We inspect 200 mm wafers for chip makers, at our own benches and at theirs, and we build the inspection machines ourselves. Each machine needs a motorised XYZ stage with a rotary table that can also tilt the wafer, so that we can view edges and bond pads at a slant. The lens is fixed. A site under it must stay there, in focus, while the wafer tilts. Our technicians repair machines on site with hand tools and stocked spares. The stage works indoors, inside the machine's guarded enclosure.

| Need | Target or limit |
|---|---|
| Volume | 40 a year |
| Cost, parts and assembly | 12,000 euros |
| Load | wafer held by suction, 0.7 bar below ambient; or 3 kg screwed on |
| Travel | 250 mm across, 150 mm front to back, 50 mm in height |
| Tilt, rotation | 10° each way about a front-to-back line; 360° |
| Speed | 250, 200 and 50 mm/s; 6°/s tilt; 180°/s rotation |
| Lens focus | 403 mm above the mounting face |
| Shift of a site at full tilt | 0.5 mm |
| Return to a site | within 0.02 mm |
| Above a level wafer's face | no part of the stage |
| Room, all axes at their ends | 800 wide, 700 deep, 550 mm high |
| Mass | 30 kg |
| Supply | 160 V and 24 V DC, 600 W together |
| Power failure | height and tilt hold with 3 kg on |
| Careless hand | 100 N on the table's rim, no damage |
| Loading fork | two prongs 22 wide, 5 thick, 78 mm between centre lines, tips 38 mm past the wafer's centre |
| Mounting | four M6 threads, 48 × 310 mm; on their centre line one round and one diamond 6 mm pin, 310 mm apart |

The designer's answer:

**Loads before layout**

1. **Masses.** I estimate 5.8 kg for the X carriage with rotary unit and chuck, 4.5 kg for the X bed, 5.0 kg for the cradle and 6.7 kg for the saddle with its uprights. With 3 kg of work, X carries 8.8 kg (86 N), the lift 13.3 kg (130 N), the tilt 18.3 kg (180 N) and Y 25 kg.
2. **Worst cases.** With X at its end, the load turns the tilt axis with 86 N × 0.125 m = 10.8 N m. The weight that hangs below the axis adds about 4 N m at 10°, so the tilt drive needs 15 N m. A hand on the rim at that end adds 100 N × 0.223 m = 22.3 N m.

**Keeping the site under the lens**

3. **Tilt about the wafer's face.** A pivot 300 mm lower would move the site by 300 × sin 10° = 52 mm. Shafts on the true axis, in 22 mm bearings, would need uprights about 16 mm above the wafer. Curved rails avoid both. Two ring segments of 120 mm radius are centred at 403 mm, and each runs between three vee rollers. The uprights end at 319 mm.
4. **Order of axes: Y, tilt, lift, X, rotation.** With X below the tilt, a 125 mm move across a wafer at 10° would change its height by 22 mm. Above the tilt, X moves the wafer in its own plane. The lift also sits above the tilt, so the face of work up to 10 mm thick can be lowered to the axis.
5. **Lift inside the cradle.** Only 161 mm lie between the saddle's top and the X bed. Stacked, cradle and lift don't fit. The lift's column, screw and motor therefore stand between the cradle's side plates.

**Five drives**

| Axis | Needs | Has |
|---|---|---|
| Y | 50 N at 2 m/s² | 420 N at 0.9 A; 200 W servo, ball screw 12 × 5 |
| Tilt | 15 N m | 31 N m or more at the worst end, even at a friction coefficient of 0.2 |
| Lift | 130 N | 450 N or more at 0.9 A, even at a friction coefficient of 0.2; 200 W servo, 2:1 belt, trapezoidal screw 12 × 2 |
| X | 33 N at 2 m/s² and 10° | 340 N; 100 W servo, ball screw 12 × 5 |
| Rotation | 0.9 N m to reach 180°/s in 0.1 s | about 2 N m at that speed |

6. **Tilt screw.** A trapezoidal screw of 2 mm lead has a lead angle of 3.3°. At a friction coefficient of 0.1 the friction angle is 5.7°, so the screw holds without power. A ball screw would need a brake and cost more. The motor swings in a yoke and the nut between two lugs, because the line between them turns as the cradle swings. The lever is 294 mm when level and 241 mm at the worse end.
7. **Lift.** A ball screw runs back under load, and a broken belt would cut it off from the motor's brake and drop 13.3 kg. The lift therefore has a trapezoidal screw of 2 mm lead like the tilt's. The motor's spring brake is a second hold. Keys hold both pulleys, since a slipping pulley would cut the screw off from the brake.
8. **X motor folded under the bed.** In line, coupling and motor would stick out 125 mm. The belt drive takes 27 mm. Y has room behind it, so its motor stands in line.
9. **Rotation.** A direct-drive motor has no play, but costs more and doesn't hold. I use a stepper, a worm and a 60-tooth wheel. A spring presses the worm's nose toward the wheel with 30 N, which takes out play and follows wear. A crossed roller bearing, 8 mm high, carries the spindle.

**Structure**

10. **Milled 6061 plate.** Forty sets a year don't repay casting patterns. The base is 501 × 130 mm, the uprights are 15 mm thick and the X bed is 480 × 144 × 10 mm. Under the hand and 3 kg of work the bed sees about 19 MPa at its pockets ((100 N × 157 mm + 86 N × 59 mm) / 1,120 mm³), of 240 MPa at yield.
11. **Lift guides.** The blocks stand 36 mm apart in height. Hand and work at the end of X give 33 N m / 0.036 m / 2 = 460 N on each, of a static rating of 3.9 kN.
12. **Refitting on site.** Dowel pairs made here use one round hole and one slot, so a pitch error can't jam them. The bought ring segments get a diamond pin instead.
13. **Chuck.** It is 195 mm across with two slots 26 mm wide and 8 mm deep, which leaves the fork 2 mm each side and 3 mm in height. Three shims level it. Suction on its 12 mm hole gives 113 mm² × 0.07 N/mm² = 8 N.

**Cables that follow five axes**

14. Drag chains serve Y, lift and X, and a hanging loop takes up the tilt. The lift chain bends at 10 / sin 27.5° = 21.7 mm, so motor and encoder cables in it are 4 mm thick. A small board gathers six upper sensors into one cable. A holder on the base takes the harness's pull.

**Making**

- Plates, blocks and brackets: milled 6061; bores and dowel holes reamed where they locate.
- Spindle, neck, collar, chuck and chuck plate: turned 6061, then drilled and milled.
- Pivot pins and cable post: turned stainless 303.
- Worm: turned 16MnCr5, case-hardened, journals ground. Wheel: hobbed bronze. Worm shoe: milled bronze. Its spring: coiled spring steel.
- Junction board: etched FR4.
- Front stops: milled acetal.
- Flags, chain trays and other sheet parts: laser-cut stainless or aluminium, bent except for the flat X and Y flags.
- Bought: guides, screws, motors, bearings, belts, couplings, sensors, chains and seals.

**Assembly and service**

1. Fit rails, buffers, front stops, Y screw and motor to the base, then the saddle with its risers.
2. Build the tilt drive on the bench and screw it to the saddle.
3. Build the cradle round the lift, lower it in and screw on the lugs.
4. Bring in the uprights with rollers and ring segments.
5. Add X bed, X drive, carriage and rotary unit.
6. Add chains, chuck plate, shims and chuck, then plugs and ties.

In service, the X motor slides 1.5 mm each way to tension its belt, and a plug in the rotary housing lets grease in.

**Check against the brief**

| Target | Verdict |
|---|---|
| 40 a year | met: milled plate and catalogue parts need no dedicated tooling |
| Repair on site | to be tested with hand tools; pressed-in bearings must be stocked with the parts that hold them |
| Cost | not costed, quotes must settle it before release; plate, catalogue guides, lead screws and worm drive serve it |
| 3 kg, suction | to be tested; bed, guides and drives carry the 3 kg by the sums above |
| Travel, tilt | met: 256, 156 and 54 mm and 11° each way between stops |
| Rotation | met: no end stop |
| Speeds | to be tested; the stepper must turn at 1,800 rpm, and the lift's motor at 50 / 2 × 60 × 2 = 3,000 rpm |
| Focus, site shift | to be tested, for the rollers' play; by geometry the lift sets the wafer's face on the axis at 403 mm |
| Return within 0.02 mm | to be tested |
| Nothing above the wafer | met even with the lift down: the harness ends about 15 mm below, the uprights about 70 mm |
| Room | met: about 700 × 608 × 487 mm swept |
| 30 kg | to be tested by weighing; budget 23.5 kg, while a sum by assembly comes nearer 27 kg |
| 600 W | met: with every drive at rated current it would be 160 × 3.9 + 24 × 5.0 = 744 W, so the controller limits each 160 V drive to 0.9 A and the others to their rated current; all at once then draw 160 × 2.7 + 24 × 5.0 = 552 W |
| Power failure | to be tested; the tilt and lift screws hold by the angles above, but below a friction coefficient of tan 3.3° = 0.058 they'd run back. The tilt has no brake, and needs one if its greased screw creeps. Even without friction in the thread the lift's brake would see only 130 N × 2 mm / 2π / 2 = 0.02 N m |
| 100 N on the rim | to be tested; bed and guides hold by the sums above, the worm wheel is open |
| Fork, mounting | met: the slots end 43 mm past the centre, the tips 38 mm; the base has four M6 clearance holes at 48 × 310 mm and two 6 mm pin holes 310 mm apart |

Weak spots, all still open:

- The lift's brake acts through its belt, so with a broken belt only the screw's thread holds the lift. 13.3 kg can crush a technician's fingers, so before release a trial with the belt off must show that the greased thread stops and holds the sinking load.
- The face of work thicker than 10 mm stays above the tilt axis. Another 0.5 mm / sin 10° = 2.9 mm uses up the permitted shift, so the buyer must say how thick work gets.
- Above about 2 N m the worm gives by 0.15 mm before it bears on the housing. A hand along the rim gives 100 N × 97.5 mm = 9.8 N m, for which the wheel's teeth must be worked out.
- At the rear stop, the Y bumpers can give only 4 mm before the upright meets the motor plate. If a sum for 25 kg at 200 mm/s and the motor's push needs more, they must be stiffer.
- The 5 mm sensor cable bends to an estimated 20 mm radius when the cradle tilts, four times its thickness. The chains' cables are meant for five, so it must become 4 mm thick or hang in a wider bow. Its life is to be tested.

design.py (build123d, millimetres) builds the pieces and their assembly, and ends with product, the parts list, where each made piece names the folder of its shop programs. Its other words: bodies: what moves as one, the first standing still; joins: how the copies of a body hold; joints: a tree, each at 0 in the pose drawn; flexible: thin and springy; stops: copies that meet at the end of a range; loops: pins that close a linkage; couples: gears, screws, belts and cables; cables: drawn only; order: each copy with the way it comes from, and how far; show: about six seconds of the product at work; stands: false if it is held, hung or bolted down; mounted: what a wall, door or bench holds; part_of: the larger machine; carries: the load of its use; yearly: how many are made in a year; spec: the ratings, loads, sizes and flows of such a product; drives: what moves each axis; tools: tool points with their payload; unit: two parts of one bought reducer or screw. Part 1 of 4:

FILE: design.py
"""Five-axis wafer stage: Y slide, tilting cradle, lift, X slide and rotary chuck."""
import math

from build123d import *


PX, NX, PY, NY, PZ, NZ = (1, 0, 0), (-1, 0, 0), (0, 1, 0), (0, -1, 0), (0, 0, 1), (0, 0, -1)
CUT = Mode.SUBTRACT


def frame(origin, z=PZ, x=PX):
    return Location(Plane(origin, x_dir=x, z_dir=z))


def grid(us, vs):
    return [(u, v) for u in us for v in vs]


def about(half, middle=0):
    return (middle - half, middle + half)


def polar(radius, angle):
    return (radius * math.cos(math.radians(angle)), radius * math.sin(math.radians(angle)))


def circle(diameter, count, start=0):
    return [polar(diameter / 2, start + 360 * k / count) for k in range(count)]


def hanging(radius, angle):
    """A point below the tilt axis, so many degrees to the right of plumb."""
    return polar(radius, angle - 90)


# Metric screws: ISO 261 pitch, ISO 273 clearance, counterbore, and ISO 4762 and ISO 7380 heads (across, high, key)
PITCH = {3: 0.5, 4: 0.7, 5: 0.8, 6: 1, 8: 1.25}
TAP_DRILL = {3: 2.5, 4: 3.3, 5: 4.2, 6: 5, 8: 6.8}
CLEARANCE = {3: 3.4, 4: 4.5, 5: 5.5, 6: 6.6, 8: 9}
COUNTERBORE = {3: 6.5, 4: 8, 5: 9.5, 6: 11}
HEADS = {"ISO4762": {3: (5.5, 3, 2.5), 4: (7, 4, 3), 5: (8.5, 5, 4), 6: (10, 6, 5), 8: (13, 8, 6)},
         "ISO7380": {3: (5.7, 1.65, 2), 4: (7.6, 2.2, 2.5)}}
LEAD_IN, PRESS, BEARING_GRIP = 0.5, 0.02, 0.01  # interference of dowels and seals, and of bearing rings
DOWEL_D, DOWEL_L = 4, 12  # ISO 2338
DOWEL_SEAT = DOWEL_L / 2 + 0.5
DOWEL_SLOT_W, DOWEL_SLOT_L = DOWEL_D + 0.03, DOWEL_D + 1  # for the second dowel of a pair
DIAMOND_D, DIAMOND_LAND = 3.94, 1  # head of a diamond pin, for a bought ring segment's second 4 H7 hole
WASHER_T = 0.8  # ISO 7089 M4
SHEET_T, SHEET_R = 2, 2
BEND = SHEET_T + SHEET_R

# Feed screws and their bearings; z runs from the fixed end's shoulder toward the thread
SCREW_D, JOURNAL_D, DRIVE_D = 12, 8, 6
BEARING_D, BEARING_W, PAIR_W = 22, 7, 14  # 608, and a pair of 708A
LOCK_END = 20  # end of the M8 x 1 thread
KEYS = {DRIVE_D: (2, 10, 1.2), 11: (4, 16, 2.5)}  # DIN 6885 A by shaft: width, length, depth in the shaft
FLAT_DEPTH, FLAT_L = 0.5, 15  # under set screws
NIP = 0.2  # a clamped outer ring stands so far out of its seat
SEAT_DEPTH = PAIR_W - NIP
NUT_D, NUT_L, NUT_FLANGE_T, NUT_SCREWS = 24, 30, 10, grid(about(16), [0])  # flanged ball nut 1205
LEAD_NUT_D, LEAD_NUT_FLANGE_T, LEAD_NUT_SCREWS = 20, 5, grid(about(14.5), [0])
CAP_W, CAP_T = 32, 5
CAP_SCREWS = grid(about(11.5), about(11.5))
SUPPORT_T, SUPPORT_HALF, SUPPORT_TOP_HALF, SUPPORT_BOLT = 20, 35, 18, 26  # EF10
BRACKET_HALF, BRACKET_H = 14, 31
BRACKET_SCREWS = grid(about(27), about(8))  # across, along

# Profile rails: width, height, hole pitch, screw, counterbore depth
RAIL_15, RAIL_12 = (15, 12.5, 60, 4, 5.3), (12, 8, 25, 3, 4.5)
# Their blocks: width, length, underside and top over the rail's foot, holes along and across, thread depth
BLOCK_15, BLOCK_12 = (34, 56, 4.5, 24, 26, 26, 6), (27, 35, 3, 13, 15, 20, 3.5)  # EGH15CA and MGN12C
RAIL_OFFSET, SHOULDER_H = 45, 1.5
SHOULDER = (35.5, 37.5)
SLIDE_HALF = 67  # saddle and X carriage
SENSOR_SLOT = SLIDE_HALF + SHEET_T / 2
SENSOR_SCREWS = grid(about(7.5), [11])

# Y slide
BASE_HALF, BASE_Y, FLOOR_Z, LEDGE_Z = 65, (-221, 280), 10, 24
Y_RANGE, Y_LEAD, Y_AXIS_Z = (-63, 93), 5, 35  # stop to stop; the limits trip 1 outside the 150 stroke
Y_RAIL_L, Y_RAIL_FRONT, Y_RAIL_HOLES = 430, -210, range(-180, 181, 60)
Y_RAIL_MID = Y_RAIL_FRONT + Y_RAIL_L / 2
Y_BLOCKS = grid(about(RAIL_OFFSET), (-102, 88))  # their end caps stay off the screw's bearing blocks while the bumpers give
Y_END_BLOCK, Y_THRUST_BLOCK = -220, 215  # front faces
Y_SHOULDER = Y_THRUST_BLOCK + SUPPORT_T - SEAT_DEPTH
Y_THREAD_L = round(Y_SHOULDER - (Y_END_BLOCK + 1 + BEARING_W))
Y_SUPPORT_SCREWS = grid(about(SUPPORT_BOLT), (Y_END_BLOCK + 10, Y_THRUST_BLOCK + 10))
Y_PLATE_T, Y_PLATE_SCREWS = 10, grid(about(45), (6, 18))
FRONT_STOP_T, FRONT_STOP_Z = 11, 18
Y_BUFFER_T, Y_BUFFER_H, Y_BUFFER_SINK, Y_BUFFER_SCREWS = 16, 17, 6, about(12)
Y_BUMPER_D, Y_BUMPER_L, Y_BUMPER_SPOTS = 12, 15, grid(about(24.5), [12.5])
Y_BUFFER_OFF = BRACKET_HALF + Y_BUMPER_L + Y_BUFFER_T / 2
Y_BUFFERS = (Y_RANGE[0] - Y_BUFFER_OFF, Y_RANGE[1] + Y_BUFFER_OFF)
HOST_SCREWS, HOST_DOWELS = grid(about(24), (-130, 180)), grid([0], (-130, 180))
LEDGE_HOLES, WAIST_HALF = grid(about(59), (-192, -160)), 54
Y_SENSORS = [frame((-SENSOR_SLOT, y, LEDGE_Z), PZ, NY) for y in (-176, -60, -14)]
Y_SCREW = frame((0, Y_SHOULDER, Y_AXIS_Z), NY, PX)
Y_MOTOR = frame((0, BASE_Y[1] + Y_PLATE_T, Y_AXIS_Z), NY, PZ)

# Motors: frame, flange, pilot, bolt circle, hole, shaft, shaft length
SERVO_60, SERVO_40 = (60, 7, 50, 70, 5.5, 14, 30), (40, 4.5, 30, 46, 4.5, 8, 25)
LIFT_SERVO = (*SERVO_60[:5], 11, SERVO_60[6])  # its slimmer shaft leaves the small pulley room for a keyway
NEMA_17_SCREWS = grid(about(15.5), about(15.5))

# Saddle and uprights
SADDLE_Z, SADDLE_T, SPAN_HALF = LEDGE_Z + BLOCK_15[3], 16, 168
SADDLE_TOP = SADDLE_Z + SADDLE_T
RISER_T, RISER_WEB = 24, 12
RISER_SCREWS, RISER_DOWELS = grid(about(50), about(6)), grid(about(34), [0])  # two rows of screws take the Y drive's moment
UPRIGHT_W, UPRIGHT_H, UPRIGHT_T, UPRIGHT_Z, UPRIGHT_CORNER, UPRIGHT_EDGE = 120, 260, 15, 59, 10, 0.8
UPRIGHT_SCREWS, UPRIGHT_DOWELS = grid(about(50), (40, 80)), grid(about(50), [60])
WINDOW_W, WINDOW_Z, WINDOW_R = 50, (122, 162), 5.5
STUD_D, STUD_SINK = 8, 9
ENDS = [Location(), Rot(0, 0, 180)]  # front and rear
UPRIGHTS = [end * Pos(0, -SPAN_HALF, UPRIGHT_Z) for end in ENDS]
RISERS = [end * Pos(0, RISER_T / 2 - SPAN_HALF, SADDLE_TOP) for end in ENDS]
Y_FLAG, Y_FLAG_SCREWS = frame((-SLIDE_HALF, -105, 56), NX, NY), grid(about(4), [0])

# Tilt: the axis lies in the face of a wafer on the chuck
TILT_Z, TILT_RANGE = 403, (-11, 11)  # 10 each way in use; the limits trip at 10.7
RING_R, RING_W, RING_ARC, RING_Y, RING_HEAD = 120, 20, 94, -158, 6
RING_SCREWS, RING_DOWELS = [hanging(RING_R, a) for a in (-24, 0, 24)], [hanging(RING_R, a) for a in about(16)]
ROLLER_ROOT, ROLLER_D, ROLLER_SPREAD = 13, 30, 16
ROLLER_OFF = RING_W / 2 + ROLLER_ROOT
ROLLER_SPOTS = [hanging(RING_R - ROLLER_OFF, 0), *[hanging(RING_R + ROLLER_OFF, a) for a in about(ROLLER_SPREAD)]]
ROLLERS = [end * frame((x, -SPAN_HALF, TILT_Z + z), NY) for end in ENDS for x, z in ROLLER_SPOTS]
STOP_R, STOP_PIN_D, STOP_PIN_L, TILT_BUFFER_D, TILT_BUFFER_L = 175, 8, 24, 14, 12  # a pin in each cheek swings between two buffers
STOP_SPOT, STOP_LEAD = [hanging(STOP_R, 0)], 2 * math.degrees(math.asin((STOP_PIN_D + TILT_BUFFER_D) / 4 / STOP_R))
TILT_BUFFER_SPOTS = [hanging(STOP_R, a) for a in about(TILT_RANGE[1] + STOP_LEAD)]
TILT_BUFFERS = [end * frame((x, -SPAN_HALF, TILT_Z + z), PY) for end in ENDS for x, z in TILT_BUFFER_SPOTS]
TILT_FLAG_R = 220
TILT_SENSOR_SEATS = [Pos(0, 0, TILT_Z - UPRIGHT_Z) * Rot(0, a, 0) * frame((0, 0, -TILT_FLAG_R), PY, NX) for a in about(12)]
TILT_SENSORS = [UPRIGHTS[1] * seat for seat in TILT_SENSOR_SEATS]

# Tilt drive; in the yoke's frame z runs up the screw and x along the trunnions
TRUNNION_X, DRIVE_Y, TRUNNION_Z, TILT_NUT_Z, TILT_LEAD = 120, -91, 70, 100, 2
DRIVE_WAY = Vector(-TRUNNION_X, 0, TILT_NUT_Z - TRUNNION_Z)
YOKE = frame((TRUNNION_X, DRIVE_Y, TRUNNION_Z), DRIVE_WAY, PY)
YOKE_HALF, YOKE_H, YOKE_L, YOKE_ARM, YOKE_PLATE_T = 38, 36, 30, 10, 6
YOKE_SCREWS, GEAR_MOTOR_SCREWS = grid(about(33), about(11)), circle(22, 4, 45)
TILT_SHOULDER, TILT_THREAD_L, TILT_TAIL = 24, 188, 34
TILT_SCREW = YOKE * Pos(0, 0, TILT_SHOULDER)
TILT_MOTOR = YOKE * Pos(0, 0, -YOKE_L - YOKE_PLATE_T)
TILT_NUT = YOKE * Pos(0, 0, DRIVE_WAY.length)
TILT_NUT_HALF, TILT_NUT_L = 23, 16
ARM_T, ARM_FACE, ARM_STEM_H, ARM_SCREWS = 24, 96, 16, grid((26, 48), [5])
ARM_YS = about(YOKE_HALF + 1 + ARM_T / 2, DRIVE_Y)
ARM_FEET = [(x, arm + y) for x, y in ARM_SCREWS for arm in ARM_YS]
TRUNNION_SCREWS, TRUNNION_SINK = grid([0], about(20)), 3
TRUNNION_SHANK = ARM_T + 1 - TRUNNION_SINK
LUG_T = 10
LUG_YS = about(TILT_NUT_HALF + 1 + LUG_T / 2, DRIVE_Y)
TRUNNIONS = [frame((TRUNNION_X, y + s * ARM_T / 2, TRUNNION_Z), (0, s, 0)) for y, s in zip(ARM_YS, (-1, 1))]
NUT_PIVOTS = [frame((0, y + s * LUG_T / 2, TILT_NUT_Z), (0, s, 0)) for y, s in zip(LUG_YS, (-1, 1))]

# Cradle and lift; heights count from the cradle's underside
CRADLE_Z, CRADLE_H, CRADLE_HALF, CRADLE_END, WALL, BEAM_Z = 93, 127, 50, 139, 10, 83
WELL_Y, WELL_Z = (-84, 79), 117  # the X bed sinks in here
CRADLE = Pos(0, 0, CRADLE_Z)
CHEEKS = [end * Pos(0, -CRADLE_END, TILT_Z) for end in ENDS]
CHEEK_SCREWS_Z, CHEEK_DOWEL_Z, LUG_SCREWS_Z, COLUMN_SCREWS_Z, COLUMN_DOWELS_Z = (91, 119), 105, (96, 109), (10, 60, 108), (22, 96)
COLUMN_Y, COLUMN_Z, SHELF_Y, SHELF_T, MOTOR_SEAT = -26, (-10, WELL_Z), (10, 135), 18, 8
SHELF_SCREWS_Y, SHELF_DOWELS_Y = (25, 75, 125), (38, 112)
SIDE_DOWELS = [*grid([COLUMN_Y + WALL / 2], COLUMN_DOWELS_Z), *grid(SHELF_DOWELS_Y, [SHELF_T / 2])]
SIDE_SCREWS = [*grid(LUG_YS, LUG_SCREWS_Z), *grid([COLUMN_Y + WALL / 2], COLUMN_SCREWS_Z), *grid(SHELF_SCREWS_Y, [SHELF_T / 2])]
# Stop to stop; the limits trip 1 outside the 50 stroke, of which 10 lie below the tilt axis for focus and thicker work
Z_RANGE, Z_LEAD, Z_AXIS_Y, Z_THREAD_L = (-12, 42), 2, 28, 104
Z_RAIL_X, Z_RAIL_L, Z_RAIL_MID, Z_RAIL_HOLES = 30, 125, 54, range(-50, 51, 25)
Z_BLOCKS = grid(about(Z_RAIL_X), (21, 57))
LIFT_FACE, LIFT_TOP, EAR_Z = COLUMN_Y + WALL + BLOCK_12[3], 132, (36, 44)
WEB_SCREWS_Z, WEB_BED_Y = (87, 112), 29
Z_NUT_Z, Z_NUT_SCREWS = (45, 73), grid(about(11), (52, 66))
LIFT_BED_SCREWS, LIFT_DOWELS = grid(about(15), [LIFT_FACE + WALL / 2]), grid(about(40), [LIFT_FACE + WALL / 2])
BED_SCREWS = LIFT_BED_SCREWS + grid(about(Z_RAIL_X), [WEB_BED_Y])
SHORT_BUFFER, LONG_BUFFER = 3, 12
BUFFER_SPOTS = grid(about(CRADLE_HALF + WALL / 2), [LIFT_FACE + WALL / 2])
BELT_PITCH, BELT_W, Z_TEETH, X_TEETH, Z_CENTRES, X_CENTRES = 3, 9, (44, 22), 20, 71.2, 66  # 3GT belts of 243 and 192
Z_HUB_D, X_HUB_D, HUB_SCREW_Z = 26, 18, 9.5
Z_SET_SCREW_L = 12  # the large pulley has no hub, so its set screw ends below the belt's teeth
Z_SCREW = frame((0, Z_AXIS_Y, CRADLE_Z + SEAT_DEPTH), PZ, PY)
Z_MOTOR = frame((0, Z_AXIS_Y + Z_CENTRES, CRADLE_Z + MOTOR_SEAT), NZ, NY)
Z_BELT_Z = 77

# X slide
BED_Z, BED_T, BED_HALF_L, BED_HALF_W = CRADLE_Z + LIFT_TOP, 10, 240, 72
BED_TOP = BED_Z + BED_T
X_AT, X_HALF_TRAVEL, X_LEAD, X_AXIS_H = 68, 128, 5, 18  # stop to stop; the limits trip 1 outside the 250 stroke
X_RANGE = about(X_HALF_TRAVEL, -X_AT)
X_AXIS_Z = BED_TOP + X_AXIS_H
X_RAIL_L, X_RAIL_MID, X_RAIL_HOLES = 450, -4, range(-210, 211, 60)
X_BLOCKS = grid(about(46), about(RAIL_OFFSET))
X_THREAD_L = 2 * BED_HALF_L - PAIR_W - BEARING_W - 1
X_SCREW = frame((SEAT_DEPTH - BED_HALF_L, 0, X_AXIS_Z), PX, PY)
X_PLATE_THIN, X_PLATE_SCREWS, X_TAKE_UP = 6, about(19), 1.5  # the motor slides so far each way to tension the belt
X_MOTOR = frame((X_PLATE_THIN - BED_HALF_L, 0, X_AXIS_Z - X_CENTRES), NX, PY)
X_BELT_X = -254
X_END_SCREWS = grid([BED_HALF_L - SUPPORT_T / 2], about(SUPPORT_BOLT))
CARRIAGE_Z, CARRIAGE_T, CARRIAGE_HALF, SKIRT_H = BED_TOP + BLOCK_15[3], 10, 80, 6
CARRIAGE = Pos(X_AT, 0, CARRIAGE_Z)
X_SENSOR_SEATS = [Pos(x, -SENSOR_SLOT, BED_T) for x in (-191, -30, 191)]
X_SENSORS = [Pos(0, 0, BED_Z) * seat for seat in X_SENSOR_SEATS]
X_FLAG, X_FLAG_SCREWS = frame((X_AT, -SLIDE_HALF, CARRIAGE_Z + 5), NY), grid(about(20), [0])
Z_FLAG, Z_FLAG_SCREWS = frame((84, BED_HALF_W, BED_Z + 5), PY, PZ), grid([0], (-10, -18))
Z_SENSOR_SEATS = [frame((WALL / 2, BED_HALF_W + SHEET_T / 2, z), PX, NZ) for z in (34, 100)]
SIDES = [Pos(x, 0, CRADLE_Z) for x in about(CRADLE_HALF + WALL / 2)]
Z_SENSORS = [SIDES[1] * seat for seat in Z_SENSOR_SEATS]

# Rotary unit; heights count from the housing's underside
ROTARY_BASE_T, ROTARY_BASE_SCREWS, ROTARY_DOWELS = 16, grid(about(69), about(57)), [(-70, 42), (70, -42)]
HOUSING = CARRIAGE * Pos(0, 0, CARRIAGE_T + ROTARY_BASE_T)
HOUSING_HALF, STEP_H, HOUSING_D, HOUSING_H, BOSS_H = 57, 14, 110, 35, 27
MOTOR_FACE, GEAR_ROOM_H = 50, 22.5
HOUSING_SCREWS, BOSS_SCREW, HOUSING_DOWELS = [(-51, -51), (51, -51), (-51, 51)], [(62, 30)], [(-51, 41), (42, -45)]
CROSS_BORE, CROSS_D, CROSS_W, CROSS_Z = 50, 66, 8, 26  # crossed roller bearing RA5008
COLLAR_Z, COLLAR_D, COLLAR_T, COLLAR_SCREWS = CROSS_Z + CROSS_W, 96, 6, circle(86, 16, 11.25)  # the collar bears on the outer ring alone
SEAL_BORE, SEAL_D, SEAL_W = 55, 63, 5
MODULE, WHEEL_TEETH, WHEEL_W, WORM_PD, WORM_LEAD, WORM_L = 1, 60, 8, 14, 3.15, 20
HELIX = math.degrees(math.atan(WORM_LEAD / (math.pi * WORM_PD)))
WHEEL_PD = MODULE * WHEEL_TEETH / math.cos(math.radians(HELIX))
WHEEL_LEAD = math.pi * WHEEL_PD / math.tan(math.radians(HELIX))
WORM_X, WORM_Z, WORM_SHOULDERS, WORM_ENDS, WORM_SHAFT_D = (WHEEL_PD + WORM_PD) / 2, 13, (-15, 41), (-20.5, 58.5), 8.5
WORM_SHIM = 0.5  # picked at assembly to take out the end play
NOSE_BORE, NOSE_D, NOSE_W = 6, 15, 5  # bearing 696
# The nose bearing rides in a shoe, which a spring presses toward the wheel with 30 N: both flanks touch, so the mesh has no play and follows wear.
# Above 2 N m the shoe gives way by its lift, and then bears on the housing
SHOE_HALF, SHOE_T, SHOE_R, SHOE_LIFT, SHOE_WEAR = 9, 8, 3.5, 0.15, 0.5
SHOE_BACK = WORM_SHOULDERS[0] - SHOE_T
SPRING_SPOT, SPRING_PLUG_L, GREASE_SPOT = [(SHOE_BACK + SHOE_T / 2, 8)], 5, [(5, 8)]
SPRING_D, SPRING_WIRE, SPRING_COILS, SPRING_FREE, SPRING_L = 4.8, 0.8, 3.5, 7.5, HOUSING_HALF - SPRING_PLUG_L - WORM_X - SHOE_HALF
WORM = HOUSING * frame((WORM_X, 0, WORM_Z), PY)
ADAPTER_L, ADAPTER_EAR_T, ADAPTER_SCREWS = 24, 8, grid(about(27), [0])
ADAPTER = WORM * Pos(0, 0, MOTOR_FACE)
THETA_MOTOR = HOUSING * frame((WORM_X, MOTOR_FACE + ADAPTER_L, WORM_Z), NY, NX)
WHEEL_SCREWS, SPINDLE_SCREWS, NECK_SCREWS = circle(28, 4), circle(41, 4, 45), circle(44, 4)
SPINDLE_FLANGE_H = CROSS_Z - WORM_Z - WHEEL_W / 2
NECK_D, NECK_H, NECK_SINK, SPIGOT_D, SPIGOT_H, DOG_Z, DOG_ANGLE = 58, 55, 13, 30, 3, 13, -66
CHUCK_D, CHUCK_PLATE_T, CHUCK_T, CHUCK_BORE, CHUCK_TURN = 195, 12, 16, 12, -24
CHUCK_SCREWS, WORK_THREADS = circle(164, 3), circle(140, 3)
CHUCK_SHIM = 0.5  # one round each screw, picked at assembly to level the chuck; the screws pull straight through them and bend nothing
SLOT_V, SLOT_END, SLOT_DEPTH = (26, 52), 43, 8
SPINDLE = HOUSING * Pos(0, 0, WORM_Z + WHEEL_W / 2) * Rot(0, 0, CHUCK_TURN)
NECK = HOUSING * Pos(0, 0, COLLAR_Z) * Rot(0, 0, CHUCK_TURN)
CHUCK = NECK * Pos(0, 0, NECK_H + CHUCK_PLATE_T + CHUCK_SHIM)
# Vacuum goes from the elbow through the rotary base, the spindle's sealed stem and the neck to the chuck's centre hole
STEM_D, STEM_L, STEM_BORE, STEM_SEAL_D, STEM_SEAL_W = 8, 21.5, 5, 12, 3
VACUUM_PORT = frame((0, 65, -ROTARY_BASE_T / 2), PY, NX)
ELBOW_MOUTH = frame((18, 0, 9), PX, PY)
O_RINGS = {"Spindle O-ring": (16, 1.5), "Neck O-ring": (26, 1.5), "Chuck O-ring": (16, 2.5)}
THIN_GLAND, THICK_GLAND = 1.2, 1.9  # the thick ring still seals with shims 0.3 thicker
DOG_SEAT = Rot(0, 0, DOG_ANGLE) * frame((NECK_D / 2, 0, DOG_Z), PX, PY)
POST_AT, POST_H, POST_SCREWS = (66, -16), 42, grid([0], about(9))
CHAIN_ARM_X, CHAIN_ARM_T, CHAIN_ARM_H, CHAIN_ARM_DROP, CHAIN_ARM_SCREWS = -69, 8, 40, 7, (-22, 28)

# Drag chains, 15 high at a pitch of 20; each frame lies at the fixed end's pin, x along the lower run
LINK_PITCH, LINK_H, END_LINK_L, END_SCREW = 20, 15, 22, 15
NARROW, WIDE, Y_TRAY_Z = 32, 50, 5
X_CHAIN, X_CHAIN_REACH, X_CHAIN_RISE = frame((-162, 93, 193), PZ, NX), -146, 77.5
Y_CHAIN, Y_CHAIN_REACH, Y_CHAIN_RISE = frame((-110, -55, Y_TRAY_Z + SHEET_T + LINK_H / 2), PZ, PY), -5, 65
Z_CHAIN_RISE = 56
Z_CHAIN_X, Z_CHAIN_Y, Z_CHAIN_Z = 88, -42, BED_Z - LINK_H / 2 - Z_CHAIN_RISE
Z_CHAIN = frame((Z_CHAIN_X, Z_CHAIN_Y, Z_CHAIN_Z))

# Sheet brackets; each frame lies on the outer corner of the bend, and the flange's screws are given as (x, z)
Y_TRAY, Y_TRAY_SCREWS = frame((-BASE_HALF, -20, Y_TRAY_Z), PZ, NY), grid((-40, 20), [12])
Y_CHAIN_ARM, Y_CHAIN_ARM_SCREWS = frame((-SLIDE_HALF, -75, 89), NZ, PY), grid(about(5), [33])
X_TRAY, X_TRAY_SCREWS = frame((-182, BED_HALF_W, 183.5), PZ, NX), grid(about(30), [46.5])
Z_TRAY, Z_TRAY_SCREWS = frame((0, COLUMN_Y, Z_CHAIN_Z - LINK_H / 2), NZ, NX), grid((-41, -19), [14])
BOARD_Z = 183
JUNCTION, JUNCTION_SCREWS = frame((-CRADLE_HALF - WALL, -57, BOARD_Z), PY, PZ), grid(about(6), [16])
TILT_FLAG, TILT_FLAG_SCREWS = frame((0, CRADLE_END + WALL, TILT_Z - TILT_FLAG_R - 1), PZ, NX), grid([0], (11, 21))
PLUG_BRACKET, PLUG_BRACKET_SCREWS = frame((X_AT + CARRIAGE_HALF, 33, 277), PY, NZ), grid([0], (11, 18))
HOLDER, HOLDER_SCREWS, HOLDER_HALF, HOLDER_REACH = frame((-BASE_HALF, -104, Y_TRAY_Z), PZ, NY), grid(about(7), [12]), 18, 87

CABLE_POST_D, CABLE_POST_L, CABLE_POST_SEAT = 12, 42, frame((-WALL / 2, -18, 44), NX, PY)

# Sensor junction board
BOARD_L, BOARD_W, BOARD_T, BOARD_HOLES, SPACER_L = 56, 32, 1.6, grid(about(23.5), [0]), 6
BOARD = frame((-97, -55 + SPACER_L, BOARD_Z), PY, NX)
BOARD_INPUTS, BOARD_OUTPUT = grid((-12, 0, 12), (2, 10.5)), (0, -10)
# A clip on a standoff holds the board's cable, so that the tilt doesn't flex it at its plug
STANDOFF_L, CLIP_BORE, CLIP_W, CLIP_T = 20, 4.8, 8, 1
CLIP = BOARD * Pos(*BOARD_HOLES[1], BOARD_T + STANDOFF_L)
CLIP_EYE = frame((0, BOARD_OUTPUT[1], CLIP_BORE / 2 + CLIP_T), PX, PY)


# ---------------------------------------------------------------- features

def top(z, spots):
    """Seats on a face, each with z pointing out of it; likewise the five below."""
    return [frame((x, y, z), PZ) for x, y in spots]


def under(z, spots):
    return [frame((x, y, z), NZ) for x, y in spots]


def front(y, spots):
    return [frame((x, y, z), NY) for x, z in spots]


def back(y, spots):
    return [frame((x, y, z), PY) for x, z in spots]


def left(x, spots):
    return [frame((x, y, z), NX, PY) for y, z in spots]


def right(x, spots):
    return [frame((x, y, z), PX, PY) for y, z in spots]


def flanks(spots):
    """Seats on both faces that meet the cradle's side plates."""
    return left(-CRADLE_HALF, spots) + right(CRADLE_HALF, spots)


def on(places, seats):
    return [place * seat for place in (places if isinstance(places, list) else [places]) for seat in seats]


def around(centres, half_u, half_v):
    return [spot for u, v in centres for spot in grid(about(half_u, u), about(half_v, v))]


def both(half):
    """A symmetric outline from its right half."""
    return half + [(-corner[0], *corner[1:]) for corner in reversed(half)]


def oblong(us, vs, radius=0):
    return [(us[0], vs[0], radius), (us[1], vs[0], radius), (us[1], vs[1], radius), (us[0], vs[1], radius)]


def plate(axis, span, corners, mode=Mode.ADD):
    """Extrudes an outline of corners (u, v) or (u, v, radius) along an axis."""
    plane, way = {"x": (Plane.YZ.offset(span[0]), PX), "y": (Plane.XZ.offset(-span[0]), PY), "z": (Plane.XY.offset(span[0]), PZ)}[axis]
    with BuildSketch(plane) as outline:
        Polygon(*[corner[:2] for corner in corners], align=None)
        for u, v, radius in [corner for corner in corners if len(corner) == 3 and corner[2]]:
            fillet(outline.vertices().sort_by_distance((u, v, 0))[0], radius)
    extrude(outline.sketch, span[1] - span[0], dir=way, mode=mode)


def block(xs, ys, zs, mode=Mode.ADD, radius=0):
    plate("z", zs, oblong(xs, ys, radius), mode)


def turned(profile, mode=Mode.ADD):
    """Revolves a profile of (diameter, z) about z."""
    with BuildSketch(Plane.XZ) as section:
        Polygon(*[(d / 2, z) for d, z in profile], align=None)
    revolve(section.sketch, Axis.Z, mode=mode)


def tube(bore, diameter, zs, mode=Mode.ADD):
    turned([(bore, zs[0]), (diameter, zs[0]), (diameter, zs[1]), (bore, zs[1])], mode)


def drilled(seats, diameter, depth):
    with Locations(*seats):
        Cylinder(diameter / 2, depth, align=(Align.CENTER, Align.CENTER, Align.MAX), mode=CUT)


def bored(seats, diameter, depth):
    """An H7 hole with its lead-in."""
    drilled(seats, diameter, depth)
    with Locations(*seats):
        Cone(diameter / 2, diameter / 2 + LEAD_IN, LEAD_IN, align=(Align.CENTER, Align.CENTER, Align.MAX), mode=CUT)


def bored_through(seats, diameter, depth):
    """An H7 hole with a lead-in at each end."""
    bored(seats + on(seats, under(-depth, CENTRE)), diameter, depth)


def dowelled(seats, diameter, depth=8):
    """A blind reamed hole; the drill goes on below it."""
    bored(seats, diameter, depth)
    drilled(seats, DOWEL_D - 0.2, depth + 1.5)


def in_line(first, second):
    """The second seat, with its x toward the first."""
    return frame(second.position, way(second), first.position - second.position)


def dowel_slot(first, second, depth):
    """A slot with its lead-in at the second seat, along the line to the first."""
    mouth = Plane(in_line(first, second))
    with BuildSketch(mouth) as slot:
        SlotOverall(DOWEL_SLOT_L, DOWEL_SLOT_W)
    extrude(slot.sketch, -depth, mode=CUT)
    with BuildSketch(mouth.offset(-LEAD_IN)) as lead_in:
        SlotOverall(DOWEL_SLOT_L, DOWEL_SLOT_W)
    extrude(lead_in.sketch, LEAD_IN, taper=-45, mode=CUT)


def hole_and_slot(pair, depth=8, blind=True):
    """Takes two dowels: the reamed hole sets the place, and the slot only the angle."""
    (dowelled if blind else bored)(pair[:1], DOWEL_D, depth)
    dowel_slot(*pair, depth)


def slotted(seats, width, length, depth):
    """A slot with round ends, along the seat's y."""
    with BuildSketch(*[Plane(seat) for seat in seats]) as slots:
        SlotOverall(length, width, rotation=90)
    extrude(slots.sketch, -depth, mode=CUT)


def cleared(seats, size, depth, sink=0):
    drilled(seats, CLEARANCE[size], depth)
    if sink:
        drilled(seats, COUNTERBORE[size], sink)


def tapped(seats, size, depth, blind=True):
    drilled(seats, size, depth)
    if blind:
        drilled(seats, TAP_DRILL[size], depth + 2 * PITCH[size])


def thrust_seat(shoulder, wall):
    """The seat of a screw's bearing pair, with the threads for its cap."""
    bored(on(shoulder, under(-SEAT_DEPTH, [(0, 0)])), BEARING_D, SEAT_DEPTH)
    drilled(on(shoulder, under(0, [(0, 0)])), 18, wall)
    tapped(on(shoulder, under(-SEAT_DEPTH, CAP_SCREWS)), 3, 8)


def motor_screws(servo):
    return circle(servo[3], 4, 45)


def bend(xs):
    """A right-angle bend along x, from a leg on z = 0 to a flange whose outer face is y = 0."""
    with BuildSketch(Plane.YZ.offset(xs[0])) as section:
        with Locations((-BEND, BEND)):
            Circle(BEND)
            Circle(SHEET_R, mode=CUT)
            Rectangle(BEND, BEND, align=(Align.MIN, Align.MAX), mode=Mode.INTERSECT)
    extrude(section.sketch, xs[1] - xs[0], dir=PX)


def flange(xs, height, screws=(), size=4):
    bend(xs)
    plate("y", (-SHEET_T, 0), [(xs[0], BEND), (xs[1], BEND), (xs[1], height, 2), (xs[0], height, 2)])
    if screws:
        cleared(back(0, screws), size, SHEET_T)


def within(place, seats):
    """Seats of the product, in the frame of the piece at that place."""
    return on(place.inverse(), seats)


def end_link_screws(width, x):
    return grid([x], about(width / 2 - 9))


CENTRE = [(0, 0)]


# ---------------------------------------------------------------- Y slide

def make_y_base():
    with BuildPart() as part:
        plate("y", BASE_Y, both([(BASE_HALF, 0), (BASE_HALF, LEDGE_Z), (SHOULDER[1], LEDGE_Z), (SHOULDER[1], LEDGE_Z + SHOULDER_H),
                                 (SHOULDER[0], LEDGE_Z + SHOULDER_H), (SHOULDER[0], FLOOR_Z)]))
        block(about(BASE_HALF), (BASE_Y[0], Y_RAIL_FRONT), (FLOOR_Z, 30), CUT)
        for ys in ((-86, 10), (20, 116), (144, 169), (191, 211), (240, 274)):
            block(about(33), ys, (0, FLOOR_Z), CUT, 9.5)  # lightening windows
        block(about(33), (-198, -141), (0, 8), CUT, 10)  # lightening pocket
        for xs, ys in (((WAIST_HALF, 2 * BASE_HALF), (-150, 300)), ((-2 * BASE_HALF, -WAIST_HALF), (30, 300))):
            block(xs, ys, (0, LEDGE_Z), CUT, 10)  # the ledges end where they carry nothing; under the rails the base is solid
        tapped(top(LEDGE_Z, grid(about(RAIL_OFFSET), Y_RAIL_HOLES)), 4, 10)
        tapped(top(FLOOR_Z, grid(Y_BUFFER_SCREWS, Y_BUFFERS)), 6, FLOOR_Z, blind=False)
        tapped(top(FLOOR_Z, Y_SUPPORT_SCREWS), 8, FLOOR_Z, blind=False)
        tapped(on(Y_SENSORS, top(0, SENSOR_SCREWS)), 3, 7)
        cleared(top(LEDGE_Z, LEDGE_HOLES), 4, LEDGE_Z, 4.4)
        cleared(top(FLOOR_Z, HOST_SCREWS), 6, FLOOR_Z, 4)
        bored(top(FLOOR_Z, HOST_DOWELS), 6, FLOOR_Z)
        tapped(front(Y_RAIL_FRONT, grid(about(RAIL_OFFSET), [FRONT_STOP_Z])), 4, 11)
        tapped(back(BASE_Y[1], Y_PLATE_SCREWS), 5, 12)
        tapped(on(Y_TRAY, front(0, Y_TRAY_SCREWS)) + on(HOLDER, front(0, HOLDER_SCREWS)), 4, 10)
    return part.part


Y_SUPPORT = both([(SUPPORT_HALF, FLOOR_Z - Y_AXIS_Z), (SUPPORT_HALF, 1), (SUPPORT_TOP_HALF, 1), (SUPPORT_TOP_HALF, 18)])


def make_y_end_block():
    with BuildPart() as part:
        plate("y", (0, SUPPORT_T), Y_SUPPORT)
        bored(front(0, CENTRE), BEARING_D, SUPPORT_T)  # its 608 floats
        cleared(top(1, grid(about(SUPPORT_BOLT), [SUPPORT_T / 2])), 8, 26)
    return part.part


def make_y_thrust_block():
    with BuildPart() as part:
        plate("y", (0, SUPPORT_T), Y_SUPPORT)
        thrust_seat(frame((0, SUPPORT_T - SEAT_DEPTH, 0), NY), SUPPORT_T - SEAT_DEPTH)
        cleared(top(1, grid(about(SUPPORT_BOLT), [SUPPORT_T / 2])), 8, 26)
    return part.part


def make_bearing_cap():
    with BuildPart() as part:
        block(about(CAP_W / 2), about(CAP_W / 2), (0, CAP_T), radius=4)
        drilled(top(CAP_T, CENTRE), 18, CAP_T)
        cleared(top(CAP_T, CAP_SCREWS), 3, CAP_T)
    return part.part


def make_y_motor_plate():
    with BuildPart() as part:
        plate("y", (0, Y_PLATE_T), both([(WAIST_HALF, 0.5), (WAIST_HALF, LEDGE_Z), (31, 66)]))
        bored(back(Y_PLATE_T, [(0, Y_AXIS_Z)]), SERVO_60[2], Y_PLATE_T)  # 60 mm servo flange
        tapped(on(Pos(0, 0, Y_AXIS_Z), back(Y_PLATE_T, motor_screws(SERVO_60))), 5, Y_PLATE_T, blind=False)
        cleared(back(Y_PLATE_T, Y_PLATE_SCREWS), 5, Y_PLATE_T)
    return part.part


def make_front_stop():
    with BuildPart() as part:
        plate("y", about(FRONT_STOP_T / 2), oblong((-9, 22), (FLOOR_Z - FRONT_STOP_Z, 16), 2))
        cleared(front(-FRONT_STOP_T / 2, CENTRE), 4, FRONT_STOP_T)
    return part.part


def make_y_buffer():  # its two bumpers face +y
    with BuildPart() as part:
        block(about(29.5), about(Y_BUFFER_T / 2), (0, Y_BUFFER_H))
        cleared(top(Y_BUFFER_H, grid(Y_BUFFER_SCREWS, [0])), 6, Y_BUFFER_H, Y_BUFFER_SINK)
        tapped(back(Y_BUFFER_T / 2, Y_BUMPER_SPOTS), 4, 10)
    return part.part


def nut_bracket(ear_top):  # the screw runs along y
    with BuildPart() as part:
        plate("y", about(BRACKET_HALF), both([(34, -BRACKET_H / 2), (34, ear_top), (16, ear_top), (16, BRACKET_H / 2)]))
        bored(back(BRACKET_HALF, CENTRE), NUT_D, 2 * BRACKET_HALF)
        tapped(back(BRACKET_HALF, NUT_SCREWS), 4, 9)
        tapped(top(ear_top, BRACKET_SCREWS), 4, 12)
    return part.part


def make_y_nut_bracket():
    return nut_bracket(SADDLE_Z - Y_AXIS_Z)


def make_saddle():  # a beam over each rail carries the risers
    place = Pos(0, 0, SADDLE_Z)
    with BuildPart() as part:
        block(about(SLIDE_HALF), about(SPAN_HALF), (0, SADDLE_T))
        block(about(20), about(SPAN_HALF), (0, 7), CUT)  # passes over the screw's bearing blocks
        for xs, ys in (((-42, 42), (-82, -54)), ((-42, 42), (18, 63)), ((-25, 25), (72, 141)), ((-42, 14), (-46, -18)), ((-25, 14), (-141, -90))):
            block(xs, ys, (0, SADDLE_T), CUT, 10)  # lightening windows
        cleared(top(SADDLE_T, around(Y_BLOCKS, 13, 13) + BRACKET_SCREWS), 4, SADDLE_T, 5)
        cleared(within(place, on(RISERS, top(0, RISER_SCREWS))), 6, SADDLE_T)
        dowelled(within(place, on(RISERS, top(0, RISER_DOWELS))), DOWEL_D - PRESS)
        tapped(top(SADDLE_T, ARM_FEET), 5, SADDLE_T, blind=False)
        tapped(within(place, on(Y_FLAG, top(0, Y_FLAG_SCREWS))), 3, 7)
        tapped(within(place, on(Y_CHAIN_ARM, front(0, Y_CHAIN_ARM_SCREWS))), 4, 10)
    return part.part


def make_riser():
    upright = Pos(0, 0, UPRIGHT_Z - SADDLE_TOP)
    with BuildPart() as part:
        plate("y", about(RISER_T / 2), both([(58, 0), (58, 82), (44, 82), (41, RISER_WEB, 7)]))
        tapped(on(upright, front(-RISER_T / 2, UPRIGHT_SCREWS)), 5, 13)
        dowelled(on(upright, front(-RISER_T / 2, UPRIGHT_DOWELS)), DOWEL_D - PRESS)
        tapped(under(0, RISER_SCREWS), 6, 16)
        hole_and_slot(under(0, RISER_DOWELS))
    return part.part


def make_upright():
    half, axis = UPRIGHT_W / 2, Pos(0, 0, TILT_Z - UPRIGHT_Z)
    with BuildPart() as part:
        plate("y", (-UPRIGHT_T, 0), both([(half, 0), (half, UPRIGHT_H - UPRIGHT_CORNER), (half - UPRIGHT_CORNER, UPRIGHT_H)]))
        plate("y", (-UPRIGHT_T, 0), oblong(about(WINDOW_W / 2), WINDOW_Z, WINDOW_R), CUT)
        drilled(on(axis, front(-UPRIGHT_T, ROLLER_SPOTS)), 20, STUD_SINK)
        chamfer(part.faces().sort_by(Axis.Y)[0].edges(), UPRIGHT_EDGE)
        bored_through(on(axis, back(0, ROLLER_SPOTS)), STUD_D, UPRIGHT_T - STUD_SINK)
        cleared(front(-UPRIGHT_T, UPRIGHT_SCREWS), 5, UPRIGHT_T, 5.4)
        drilled(front(-UPRIGHT_T, grid(about(20), [230])), 3.4, UPRIGHT_T)
        drilled(front(-UPRIGHT_T, grid(about(15), [219])), 3.4, 3)
        plate("y", (4 - UPRIGHT_T, 0), oblong(about(42), (6, 74), 7), CUT)  # pocketed only where the riser carries it
        hole_and_slot(back(0, UPRIGHT_DOWELS))
        tapped(on(axis, back(0, TILT_BUFFER_SPOTS)), 5, 10)
        tapped(on(TILT_SENSOR_SEATS, top(0, SENSOR_SCREWS)), 3, 7)
    return part.part


# ---------------------------------------------------------------- tilt drive

def make_trunnion_arm():
    with BuildPart() as part:
        plate("y", about(ARM_T / 2), [(-78, 0), (-13, 0), (-13, -23), (0, -23), (0, 37), (-22, 37), (-22, ARM_STEM_H), (-78, ARM_STEM_H)])
        block((-100, -35), (-2 * ARM_T, -1.5), (0, ARM_STEM_H), CUT)  # clears the riser
        cleared(on(Pos(-ARM_FACE, 0), top(ARM_STEM_H, ARM_SCREWS)), 5, ARM_STEM_H)
        tapped(on(Pos(0, 0, TRUNNION_Z - SADDLE_TOP), right(0, TRUNNION_SCREWS)), 5, 14)
    return part.part


def make_trunnion_block():  # the bearing's axis is z, and its outer face z = 0
    foot = ARM_FACE - TRUNNION_X
    with BuildPart() as part:
        plate("z", (-ARM_T, 0), [(foot, -28), (4, -28), (4, -14), (15, -14), (15, 14), (4, 14), (4, 28), (foot, 28)])
        drilled(top(0, CENTRE), 26, TRUNNION_SINK)
        bored(top(-TRUNNION_SINK, CENTRE), BEARING_D - BEARING_GRIP, BEARING_W)
        drilled(top(0, CENTRE), 18, ARM_T)
        drilled(top(0, grid((-19, -1), about(23.5))), 3.4, 2)
        cleared(right(4, [(v, -ARM_T / 2) for _, v in TRUNNION_SCREWS]), 5, 4 - foot)
    return part.part


def make_yoke():
    inner = YOKE_HALF - YOKE_ARM
    with BuildPart() as part:
        block(about(YOKE_HALF), about(YOKE_H / 2), about(YOKE_L))
        plate("y", about(YOKE_H / 2), both([(inner, -YOKE_L), (inner, TILT_SHOULDER - SEAT_DEPTH, 8)]), CUT)
        thrust_seat(Pos(0, 0, TILT_SHOULDER), YOKE_L - TILT_SHOULDER)
        tapped(left(-YOKE_HALF, CENTRE) + right(YOKE_HALF, CENTRE), 8, YOKE_ARM, blind=False)
        tapped(under(-YOKE_L, YOKE_SCREWS), 4, 12)
    return part.part


def make_yoke_plate():
    with BuildPart() as part:
        block(about(YOKE_HALF), about(YOKE_H / 2), (0, YOKE_PLATE_T), radius=2)
        bored(under(0, CENTRE), 14, YOKE_PLATE_T)
        cleared(under(0, YOKE_SCREWS), 4, YOKE_PLATE_T)
        cleared(under(0, GEAR_MOTOR_SCREWS), 3, YOKE_PLATE_T)
        drilled(front(-YOKE_H / 2, grid(about(14), [YOKE_PLATE_T / 2])), 2.5, 4)
    return part.part


def make_tilt_nut_block():
    with BuildPart() as part:
        block(about(TILT_NUT_HALF), about(BRACKET_HALF), about(TILT_NUT_L), radius=2)
        bored(top(TILT_NUT_L, CENTRE), LEAD_NUT_D, 2 * TILT_NUT_L)
        tapped(top(TILT_NUT_L, LEAD_NUT_SCREWS), 4, 8.2)
        tapped(left(-TILT_NUT_HALF, CENTRE) + right(TILT_NUT_HALF, CENTRE), 8, 15, blind=False)
    return part.part


PIN_HEAD_D, PIN_HEAD_H, PIN_D, PIN_SLOT, RELIEF_D, RELIEF_W = 11, 3, 7.99, 1.5, 6.3, 2


def stud_end(start, tip):
    """An M8 end behind its relief."""
    return [(RELIEF_D, start), (RELIEF_D, start - RELIEF_W), (8, start - RELIEF_W), (8, tip + 0.9), (6.2, tip)]


def pin_profile(shank):
    """The head clamps the bearing's inner ring and a sleeve, which carries the bending."""
    return [(PIN_HEAD_D - 1, PIN_HEAD_H), (PIN_HEAD_D, PIN_HEAD_H - 0.5), (PIN_HEAD_D, 0), (PIN_D, 0), (PIN_D, 4 - shank), *stud_end(4 - shank, -shank - YOKE_ARM)]


def pivot_pin(shank):
    with BuildPart() as part:
        turned([(0, PIN_HEAD_H), *pin_profile(shank), (0, -shank - YOKE_ARM)])
        block(about(PIN_HEAD_D), about(PIN_SLOT / 2), (PIN_HEAD_H - PIN_SLOT, PIN_HEAD_H), CUT)
    return part.part


def make_trunnion_pin():
    return pivot_pin(TRUNNION_SHANK)


def make_nut_pin():
    return pivot_pin(LUG_T + 1)


def make_tilt_lug():  # the pivot is the origin, and the outer face y = 0
    rise = CRADLE_Z - TILT_NUT_Z
    with BuildPart() as part:
        plate("y", (0, LUG_T), both([(10, -13, 8), (CRADLE_HALF, BEAM_Z + rise), (CRADLE_HALF, WELL_Z + rise)]))
        plate("y", (0, LUG_T), both([(10, 17, 7), (34, 73, 7), (34, 101, 7)]), CUT)
        bored(front(0, CENTRE), 16 - BEARING_GRIP, 5)  # bearing 688
        drilled(front(0, CENTRE), 13, LUG_T)
        tapped(flanks([(LUG_T / 2, z + rise) for z in LUG_SCREWS_Z]), 5, 12)
    return part.part


# ---------------------------------------------------------------- cradle and lift

CHEEK_SCREWS = grid(about(CRADLE_HALF + WALL / 2), [CRADLE_Z + z - TILT_Z for z in CHEEK_SCREWS_Z])
CHEEK_DOWELS = grid(about(CRADLE_HALF + WALL / 2), [CRADLE_Z + CHEEK_DOWEL_Z - TILT_Z])


def make_cheek():  # the tilt axis is y
    with BuildPart() as part:
        plate("y", (-WALL, 0), both([(60, -235), (60, -100), (52, -92)]))
        drilled(back(0, [(0, -50)]), 126, WALL)  # scalloped inside the ring segment
        plate("y", (-WALL, 0), oblong(about(6.5), about(2.5, -226), 2.4), CUT)
        cleared(back(0, RING_SCREWS), 4, WALL, 4.4)
        cleared(back(0, CHEEK_SCREWS), 5, WALL)
        dowelled(front(-WALL, RING_DOWELS), DOWEL_D - PRESS, DOWEL_SEAT)
        hole_and_slot(back(0, CHEEK_DOWELS), DOWEL_SEAT)
        bored_through(back(0, STOP_SPOT), STOP_PIN_D - PRESS, WALL)
        tapped(within(CHEEKS[1], on(TILT_FLAG, front(0, TILT_FLAG_SCREWS))), 3, WALL, blind=False)
    return part.part

def make_side_plate():
    faces = about(WALL / 2)
    with BuildPart() as part:
        plate("x", faces, [(-CRADLE_END, BEAM_Z), (-76, BEAM_Z, 7), (-60, BEAM_Z - 7), (COLUMN_Y, BEAM_Z - 7, 7), (COLUMN_Y, 0), (CRADLE_END, 0),
                           (CRADLE_END, CRADLE_H), (-CRADLE_END, CRADLE_H)])
        plate("x", faces, oblong(WELL_Y, (WELL_Z, CRADLE_H + 10), 6.5), CUT)
        plate("x", faces, oblong((-10, 60), (22, EAR_Z[1] + SHORT_BUFFER + Z_RANGE[1]), 7), CUT)  # its upper edge stops the lift
        plate("x", faces, oblong((89, 120), (22, 109), 7), CUT)  # for the lift motor's plugs
        plate("x", faces, oblong(about(14.5, Z_CHAIN_Y), (WELL_Z - 12, CRADLE_H), 7), CUT)  # cable way
        cleared(right(WALL / 2, SIDE_SCREWS), 5, WALL)
        for pair in (SIDE_DOWELS[:2], SIDE_DOWELS[2:]):
            hole_and_slot(right(WALL / 2, pair), WALL, blind=False)
            hole_and_slot(left(-WALL / 2, pair), WALL, blind=False)
        dowelled(front(-CRADLE_END, [(0, CHEEK_DOWEL_Z)]) + back(CRADLE_END, [(0, CHEEK_DOWEL_Z)]), DOWEL_D - PRESS)
        tapped(on(Z_SENSOR_SEATS, top(0, SENSOR_SCREWS)), 3, WALL, blind=False)
        tapped(within(SIDES[0], on(JUNCTION, front(0, JUNCTION_SCREWS))), 4, WALL, blind=False)
        tapped([CABLE_POST_SEAT], 8, WALL, blind=False)
        tapped(front(-CRADLE_END, grid([0], CHEEK_SCREWS_Z)) + back(CRADLE_END, grid([0], CHEEK_SCREWS_Z)), 5, 12)
        tapped(top(WELL_Z, [(0, BUFFER_SPOTS[0][1])]), 3, 7)
    return part.part


CABLE_POST_PROFILE = [(CABLE_POST_D - 2, CABLE_POST_L), (CABLE_POST_D, CABLE_POST_L - 1), (CABLE_POST_D, 0), *stud_end(0, -WALL)]


def make_cable_post():
    with BuildPart() as part:
        turned([(0, CABLE_POST_L), *CABLE_POST_PROFILE, (0, -WALL)])
        for xs in ((-7, -5), (5, 7)):
            block(xs, about(7), (CABLE_POST_L - 7, CABLE_POST_L), CUT)  # spanner flats
    return part.part


def make_lift_column():  # the front face is y = 0
    with BuildPart() as part:
        block(about(CRADLE_HALF), (0, WALL), COLUMN_Z)
        block(about(Z_RAIL_X - RAIL_12[0] / 2), (WALL, WALL + SHOULDER_H), COLUMN_Z)
        for zs in ((0, 40), (55, 107)):
            plate("y", (0, WALL + SHOULDER_H), oblong(about(17), zs, 7), CUT)
        tapped(back(WALL, grid(about(Z_RAIL_X), [Z_RAIL_MID + z for z in Z_RAIL_HOLES])), 3, WALL, blind=False)
        tapped(within(Pos(0, COLUMN_Y, CRADLE_Z), on(Z_TRAY, front(0, Z_TRAY_SCREWS))), 4, WALL + SHOULDER_H, blind=False)
        tapped(flanks(grid([WALL / 2], COLUMN_SCREWS_Z)), 5, 12)
        dowelled(flanks(grid([WALL / 2], COLUMN_DOWELS_Z)), DOWEL_D - PRESS)
    return part.part


def make_lift_shelf():  # the lift screw is z
    ys = [y - Z_AXIS_Y for y in SHELF_Y]
    with BuildPart() as part:
        block(about(CRADLE_HALF), ys, (0, SHELF_T))
        block(about(34), (Z_CENTRES - 38, ys[1] + 10), (MOTOR_SEAT, SHELF_T), CUT, 7)
        block(about(25.1), about(26, Z_CENTRES), (0, MOTOR_SEAT), CUT, 25)  # the motor's pilot slides here to tension the belt
        thrust_seat(Pos(0, 0, SEAT_DEPTH), SHELF_T - SEAT_DEPTH)
        tapped(on(Pos(0, Z_CENTRES), top(MOTOR_SEAT, motor_screws(SERVO_60))), 4, MOTOR_SEAT, blind=False)
        tapped(on(Pos(0, -Z_AXIS_Y), flanks(grid(SHELF_SCREWS_Y, [SHELF_T / 2]))), 5, 11.5)
        dowelled(on(Pos(0, -Z_AXIS_Y), flanks(grid(SHELF_DOWELS_Y, [SHELF_T / 2]))), DOWEL_D - PRESS)
    return part.part


def make_lift_carriage():
    with BuildPart() as part:
        plate("y", (LIFT_FACE, LIFT_FACE + WALL), both([(46, 4), (46, EAR_Z[0] - 4, 3), (50, EAR_Z[0], 3), (59, EAR_Z[0]), (59, EAR_Z[1]), (46, EAR_Z[1], 3), (46, LIFT_TOP)]))
        plate("y", (LIFT_FACE, LIFT_FACE + WALL), oblong(about(18), (76, 112), 7), CUT)
        cleared(back(LIFT_FACE + WALL, around(Z_BLOCKS, 10, 7.5)), 3, WALL, 3)
        cleared(front(LIFT_FACE, grid(about(Z_RAIL_X), WEB_SCREWS_Z)), 5, WALL, 5.4)
        cleared(front(LIFT_FACE, Z_NUT_SCREWS), 4, WALL, 5)
        tapped(top(LIFT_TOP, LIFT_BED_SCREWS), 5, 13)
        dowelled(top(LIFT_TOP, LIFT_DOWELS), DOWEL_D - PRESS)
        tapped(under(EAR_Z[0], BUFFER_SPOTS), 3, EAR_Z[1] - EAR_Z[0], blind=False)
    return part.part


def make_lift_web():
    root = LIFT_FACE + WALL
    with BuildPart() as part:
        plate("x", about(WALL / 2), [(root, 72), (root + 18, 72), (38, 112), (38, LIFT_TOP), (root, LIFT_TOP)])
        tapped(front(root, grid([0], WEB_SCREWS_Z)), 5, 13)
        tapped(top(LIFT_TOP, [(0, WEB_BED_Y)]), 5, 13)
    return part.part


def make_lift_nut_block():  # the lift screw is z
    half, height = Z_AXIS_Y - LIFT_FACE - WALL, Z_NUT_Z[1] - Z_NUT_Z[0]
    with BuildPart() as part:
        block(about(16), about(half), (0, height))
        bored(under(0, CENTRE), LEAD_NUT_D, height)
        tapped(on(Rot(0, 0, 90), under(0, LEAD_NUT_SCREWS)), 4, 9)
        tapped(on(Pos(0, 0, -Z_NUT_Z[0]), front(-half, Z_NUT_SCREWS)), 4, 9)
    return part.part


# ---------------------------------------------------------------- X slide

def make_x_bed():
    place = Pos(0, 0, BED_Z)
    with BuildPart() as part:
        block(about(BED_HALF_L), about(BED_HALF_W), (0, BED_T))
        for ys in (SHOULDER, (-SHOULDER[1], -SHOULDER[0])):
            block(about(BED_HALF_L), ys, (BED_T, BED_T + SHOULDER_H))
        block(about(SUPPORT_T, -BED_HALF_L), about(34), (0, BED_T), CUT, 7)  # takes the drive plate
        for xs, ys in (((-200, -66), about(31)), ((90, 214), about(31)), ((-130, 60), (53, 67)), ((96, 232), (53, 67)), ((-170, -46), (-67, -53)), ((-14, 175), (-67, -53))):
            block(xs, ys, (0, 7), CUT, 6.5)  # lightening pockets
        tapped(top(BED_T, grid([X_RAIL_MID + x for x in X_RAIL_HOLES], about(RAIL_OFFSET))), 4, BED_T, blind=False)
        tapped(top(BED_T, X_END_SCREWS), 6, BED_T, blind=False)
        tapped(on(X_SENSOR_SEATS, top(0, SENSOR_SCREWS)), 3, BED_T, blind=False)
        cleared(top(BED_T, BED_SCREWS), 5, BED_T, 5.4)
        tapped(on(Pos(Z_CHAIN_X, Z_CHAIN_Y), under(0, end_link_screws(NARROW, -END_SCREW))), 3, 7)
        hole_and_slot(under(0, LIFT_DOWELS), BED_T, blind=False)
        tapped(left(SUPPORT_T - BED_HALF_L, grid(X_PLATE_SCREWS, [BED_T / 2])), 5, 12)
        tapped(within(place, on(X_TRAY, front(0, X_TRAY_SCREWS))), 4, 10)
        tapped(within(place, on(Z_FLAG, top(0, Z_FLAG_SCREWS))), 3, 7)
    return part.part


X_BUFFER = (12, 12)  # beside and above the screw


def make_x_drive_plate():  # the screw is x, and the outer face x = 0
    motor, pilot = Pos(0, 0, -X_CENTRES), SERVO_40[2] + 0.2
    with BuildPart() as part:
        plate("x", (0, SUPPORT_T), both([(22, -X_CENTRES - 24, 3), (26, -X_AXIS_H - BED_T), (26, 17, 3)]))
        block((X_PLATE_THIN, SUPPORT_T), about(30), (-X_CENTRES - 30, 23 - X_CENTRES), CUT)
        slotted(on(motor, left(0, CENTRE)), pilot, pilot + 2 * X_TAKE_UP, X_PLATE_THIN)  # 40 mm servo flange
        slotted(on(motor, left(0, motor_screws(SERVO_40))), CLEARANCE[4], CLEARANCE[4] + 2 * X_TAKE_UP, X_PLATE_THIN)
        plate("x", (0, SUPPORT_T), oblong(about(12), (-37, -20), 7), CUT)
        thrust_seat(frame((SEAT_DEPTH, 0, 0), PX, PY), SUPPORT_T - SEAT_DEPTH)
        cleared(left(0, grid(X_PLATE_SCREWS, [-X_AXIS_H - BED_T / 2])), 5, SUPPORT_T)
        tapped(right(SUPPORT_T, [X_BUFFER]), 3, 7)
    return part.part


def make_x_end_block():  # the screw is x, and the outer face x = 0
    with BuildPart() as part:
        plate("x", (-SUPPORT_T, 0), both([(SUPPORT_HALF, -X_AXIS_H), (SUPPORT_HALF, 0), (SUPPORT_TOP_HALF, 0), (SUPPORT_TOP_HALF, 17)]))
        bored(right(0, CENTRE), BEARING_D, SUPPORT_T)  # its 608 floats
        cleared(top(0, grid([-SUPPORT_T / 2], about(SUPPORT_BOLT))), 6, X_AXIS_H, 7)
        tapped(left(-SUPPORT_T, [X_BUFFER]), 3, 7)
    return part.part


def make_x_nut_bracket():
    return nut_bracket(CARRIAGE_Z - X_AXIS_Z)


def make_x_carriage():
    with BuildPart() as part:
        plate("x", about(CARRIAGE_HALF), both([(8, 2), (8, 0), (63, 0), (63, -SKIRT_H), (SLIDE_HALF, -SKIRT_H), (SLIDE_HALF, CARRIAGE_T)]))
        for xs, half in (((-69, -35), 24), ((-28, 18), 21), ((25, 69), 24)):
            block(xs, about(half), (0, CARRIAGE_T), CUT, 7)  # windows between the guide blocks; the middle one takes the nut
        cleared(top(CARRIAGE_T, around(X_BLOCKS, 13, 13) + [(v, u) for u, v in BRACKET_SCREWS]), 4, CARRIAGE_T, 5)
        tapped(top(CARRIAGE_T, ROTARY_BASE_SCREWS), 5, CARRIAGE_T, blind=False)
        bored(top(CARRIAGE_T, ROTARY_DOWELS), DOWEL_D - PRESS, CARRIAGE_T)
        tapped(within(CARRIAGE, on(X_FLAG, top(0, X_FLAG_SCREWS))), 3, 7)
    return part.part
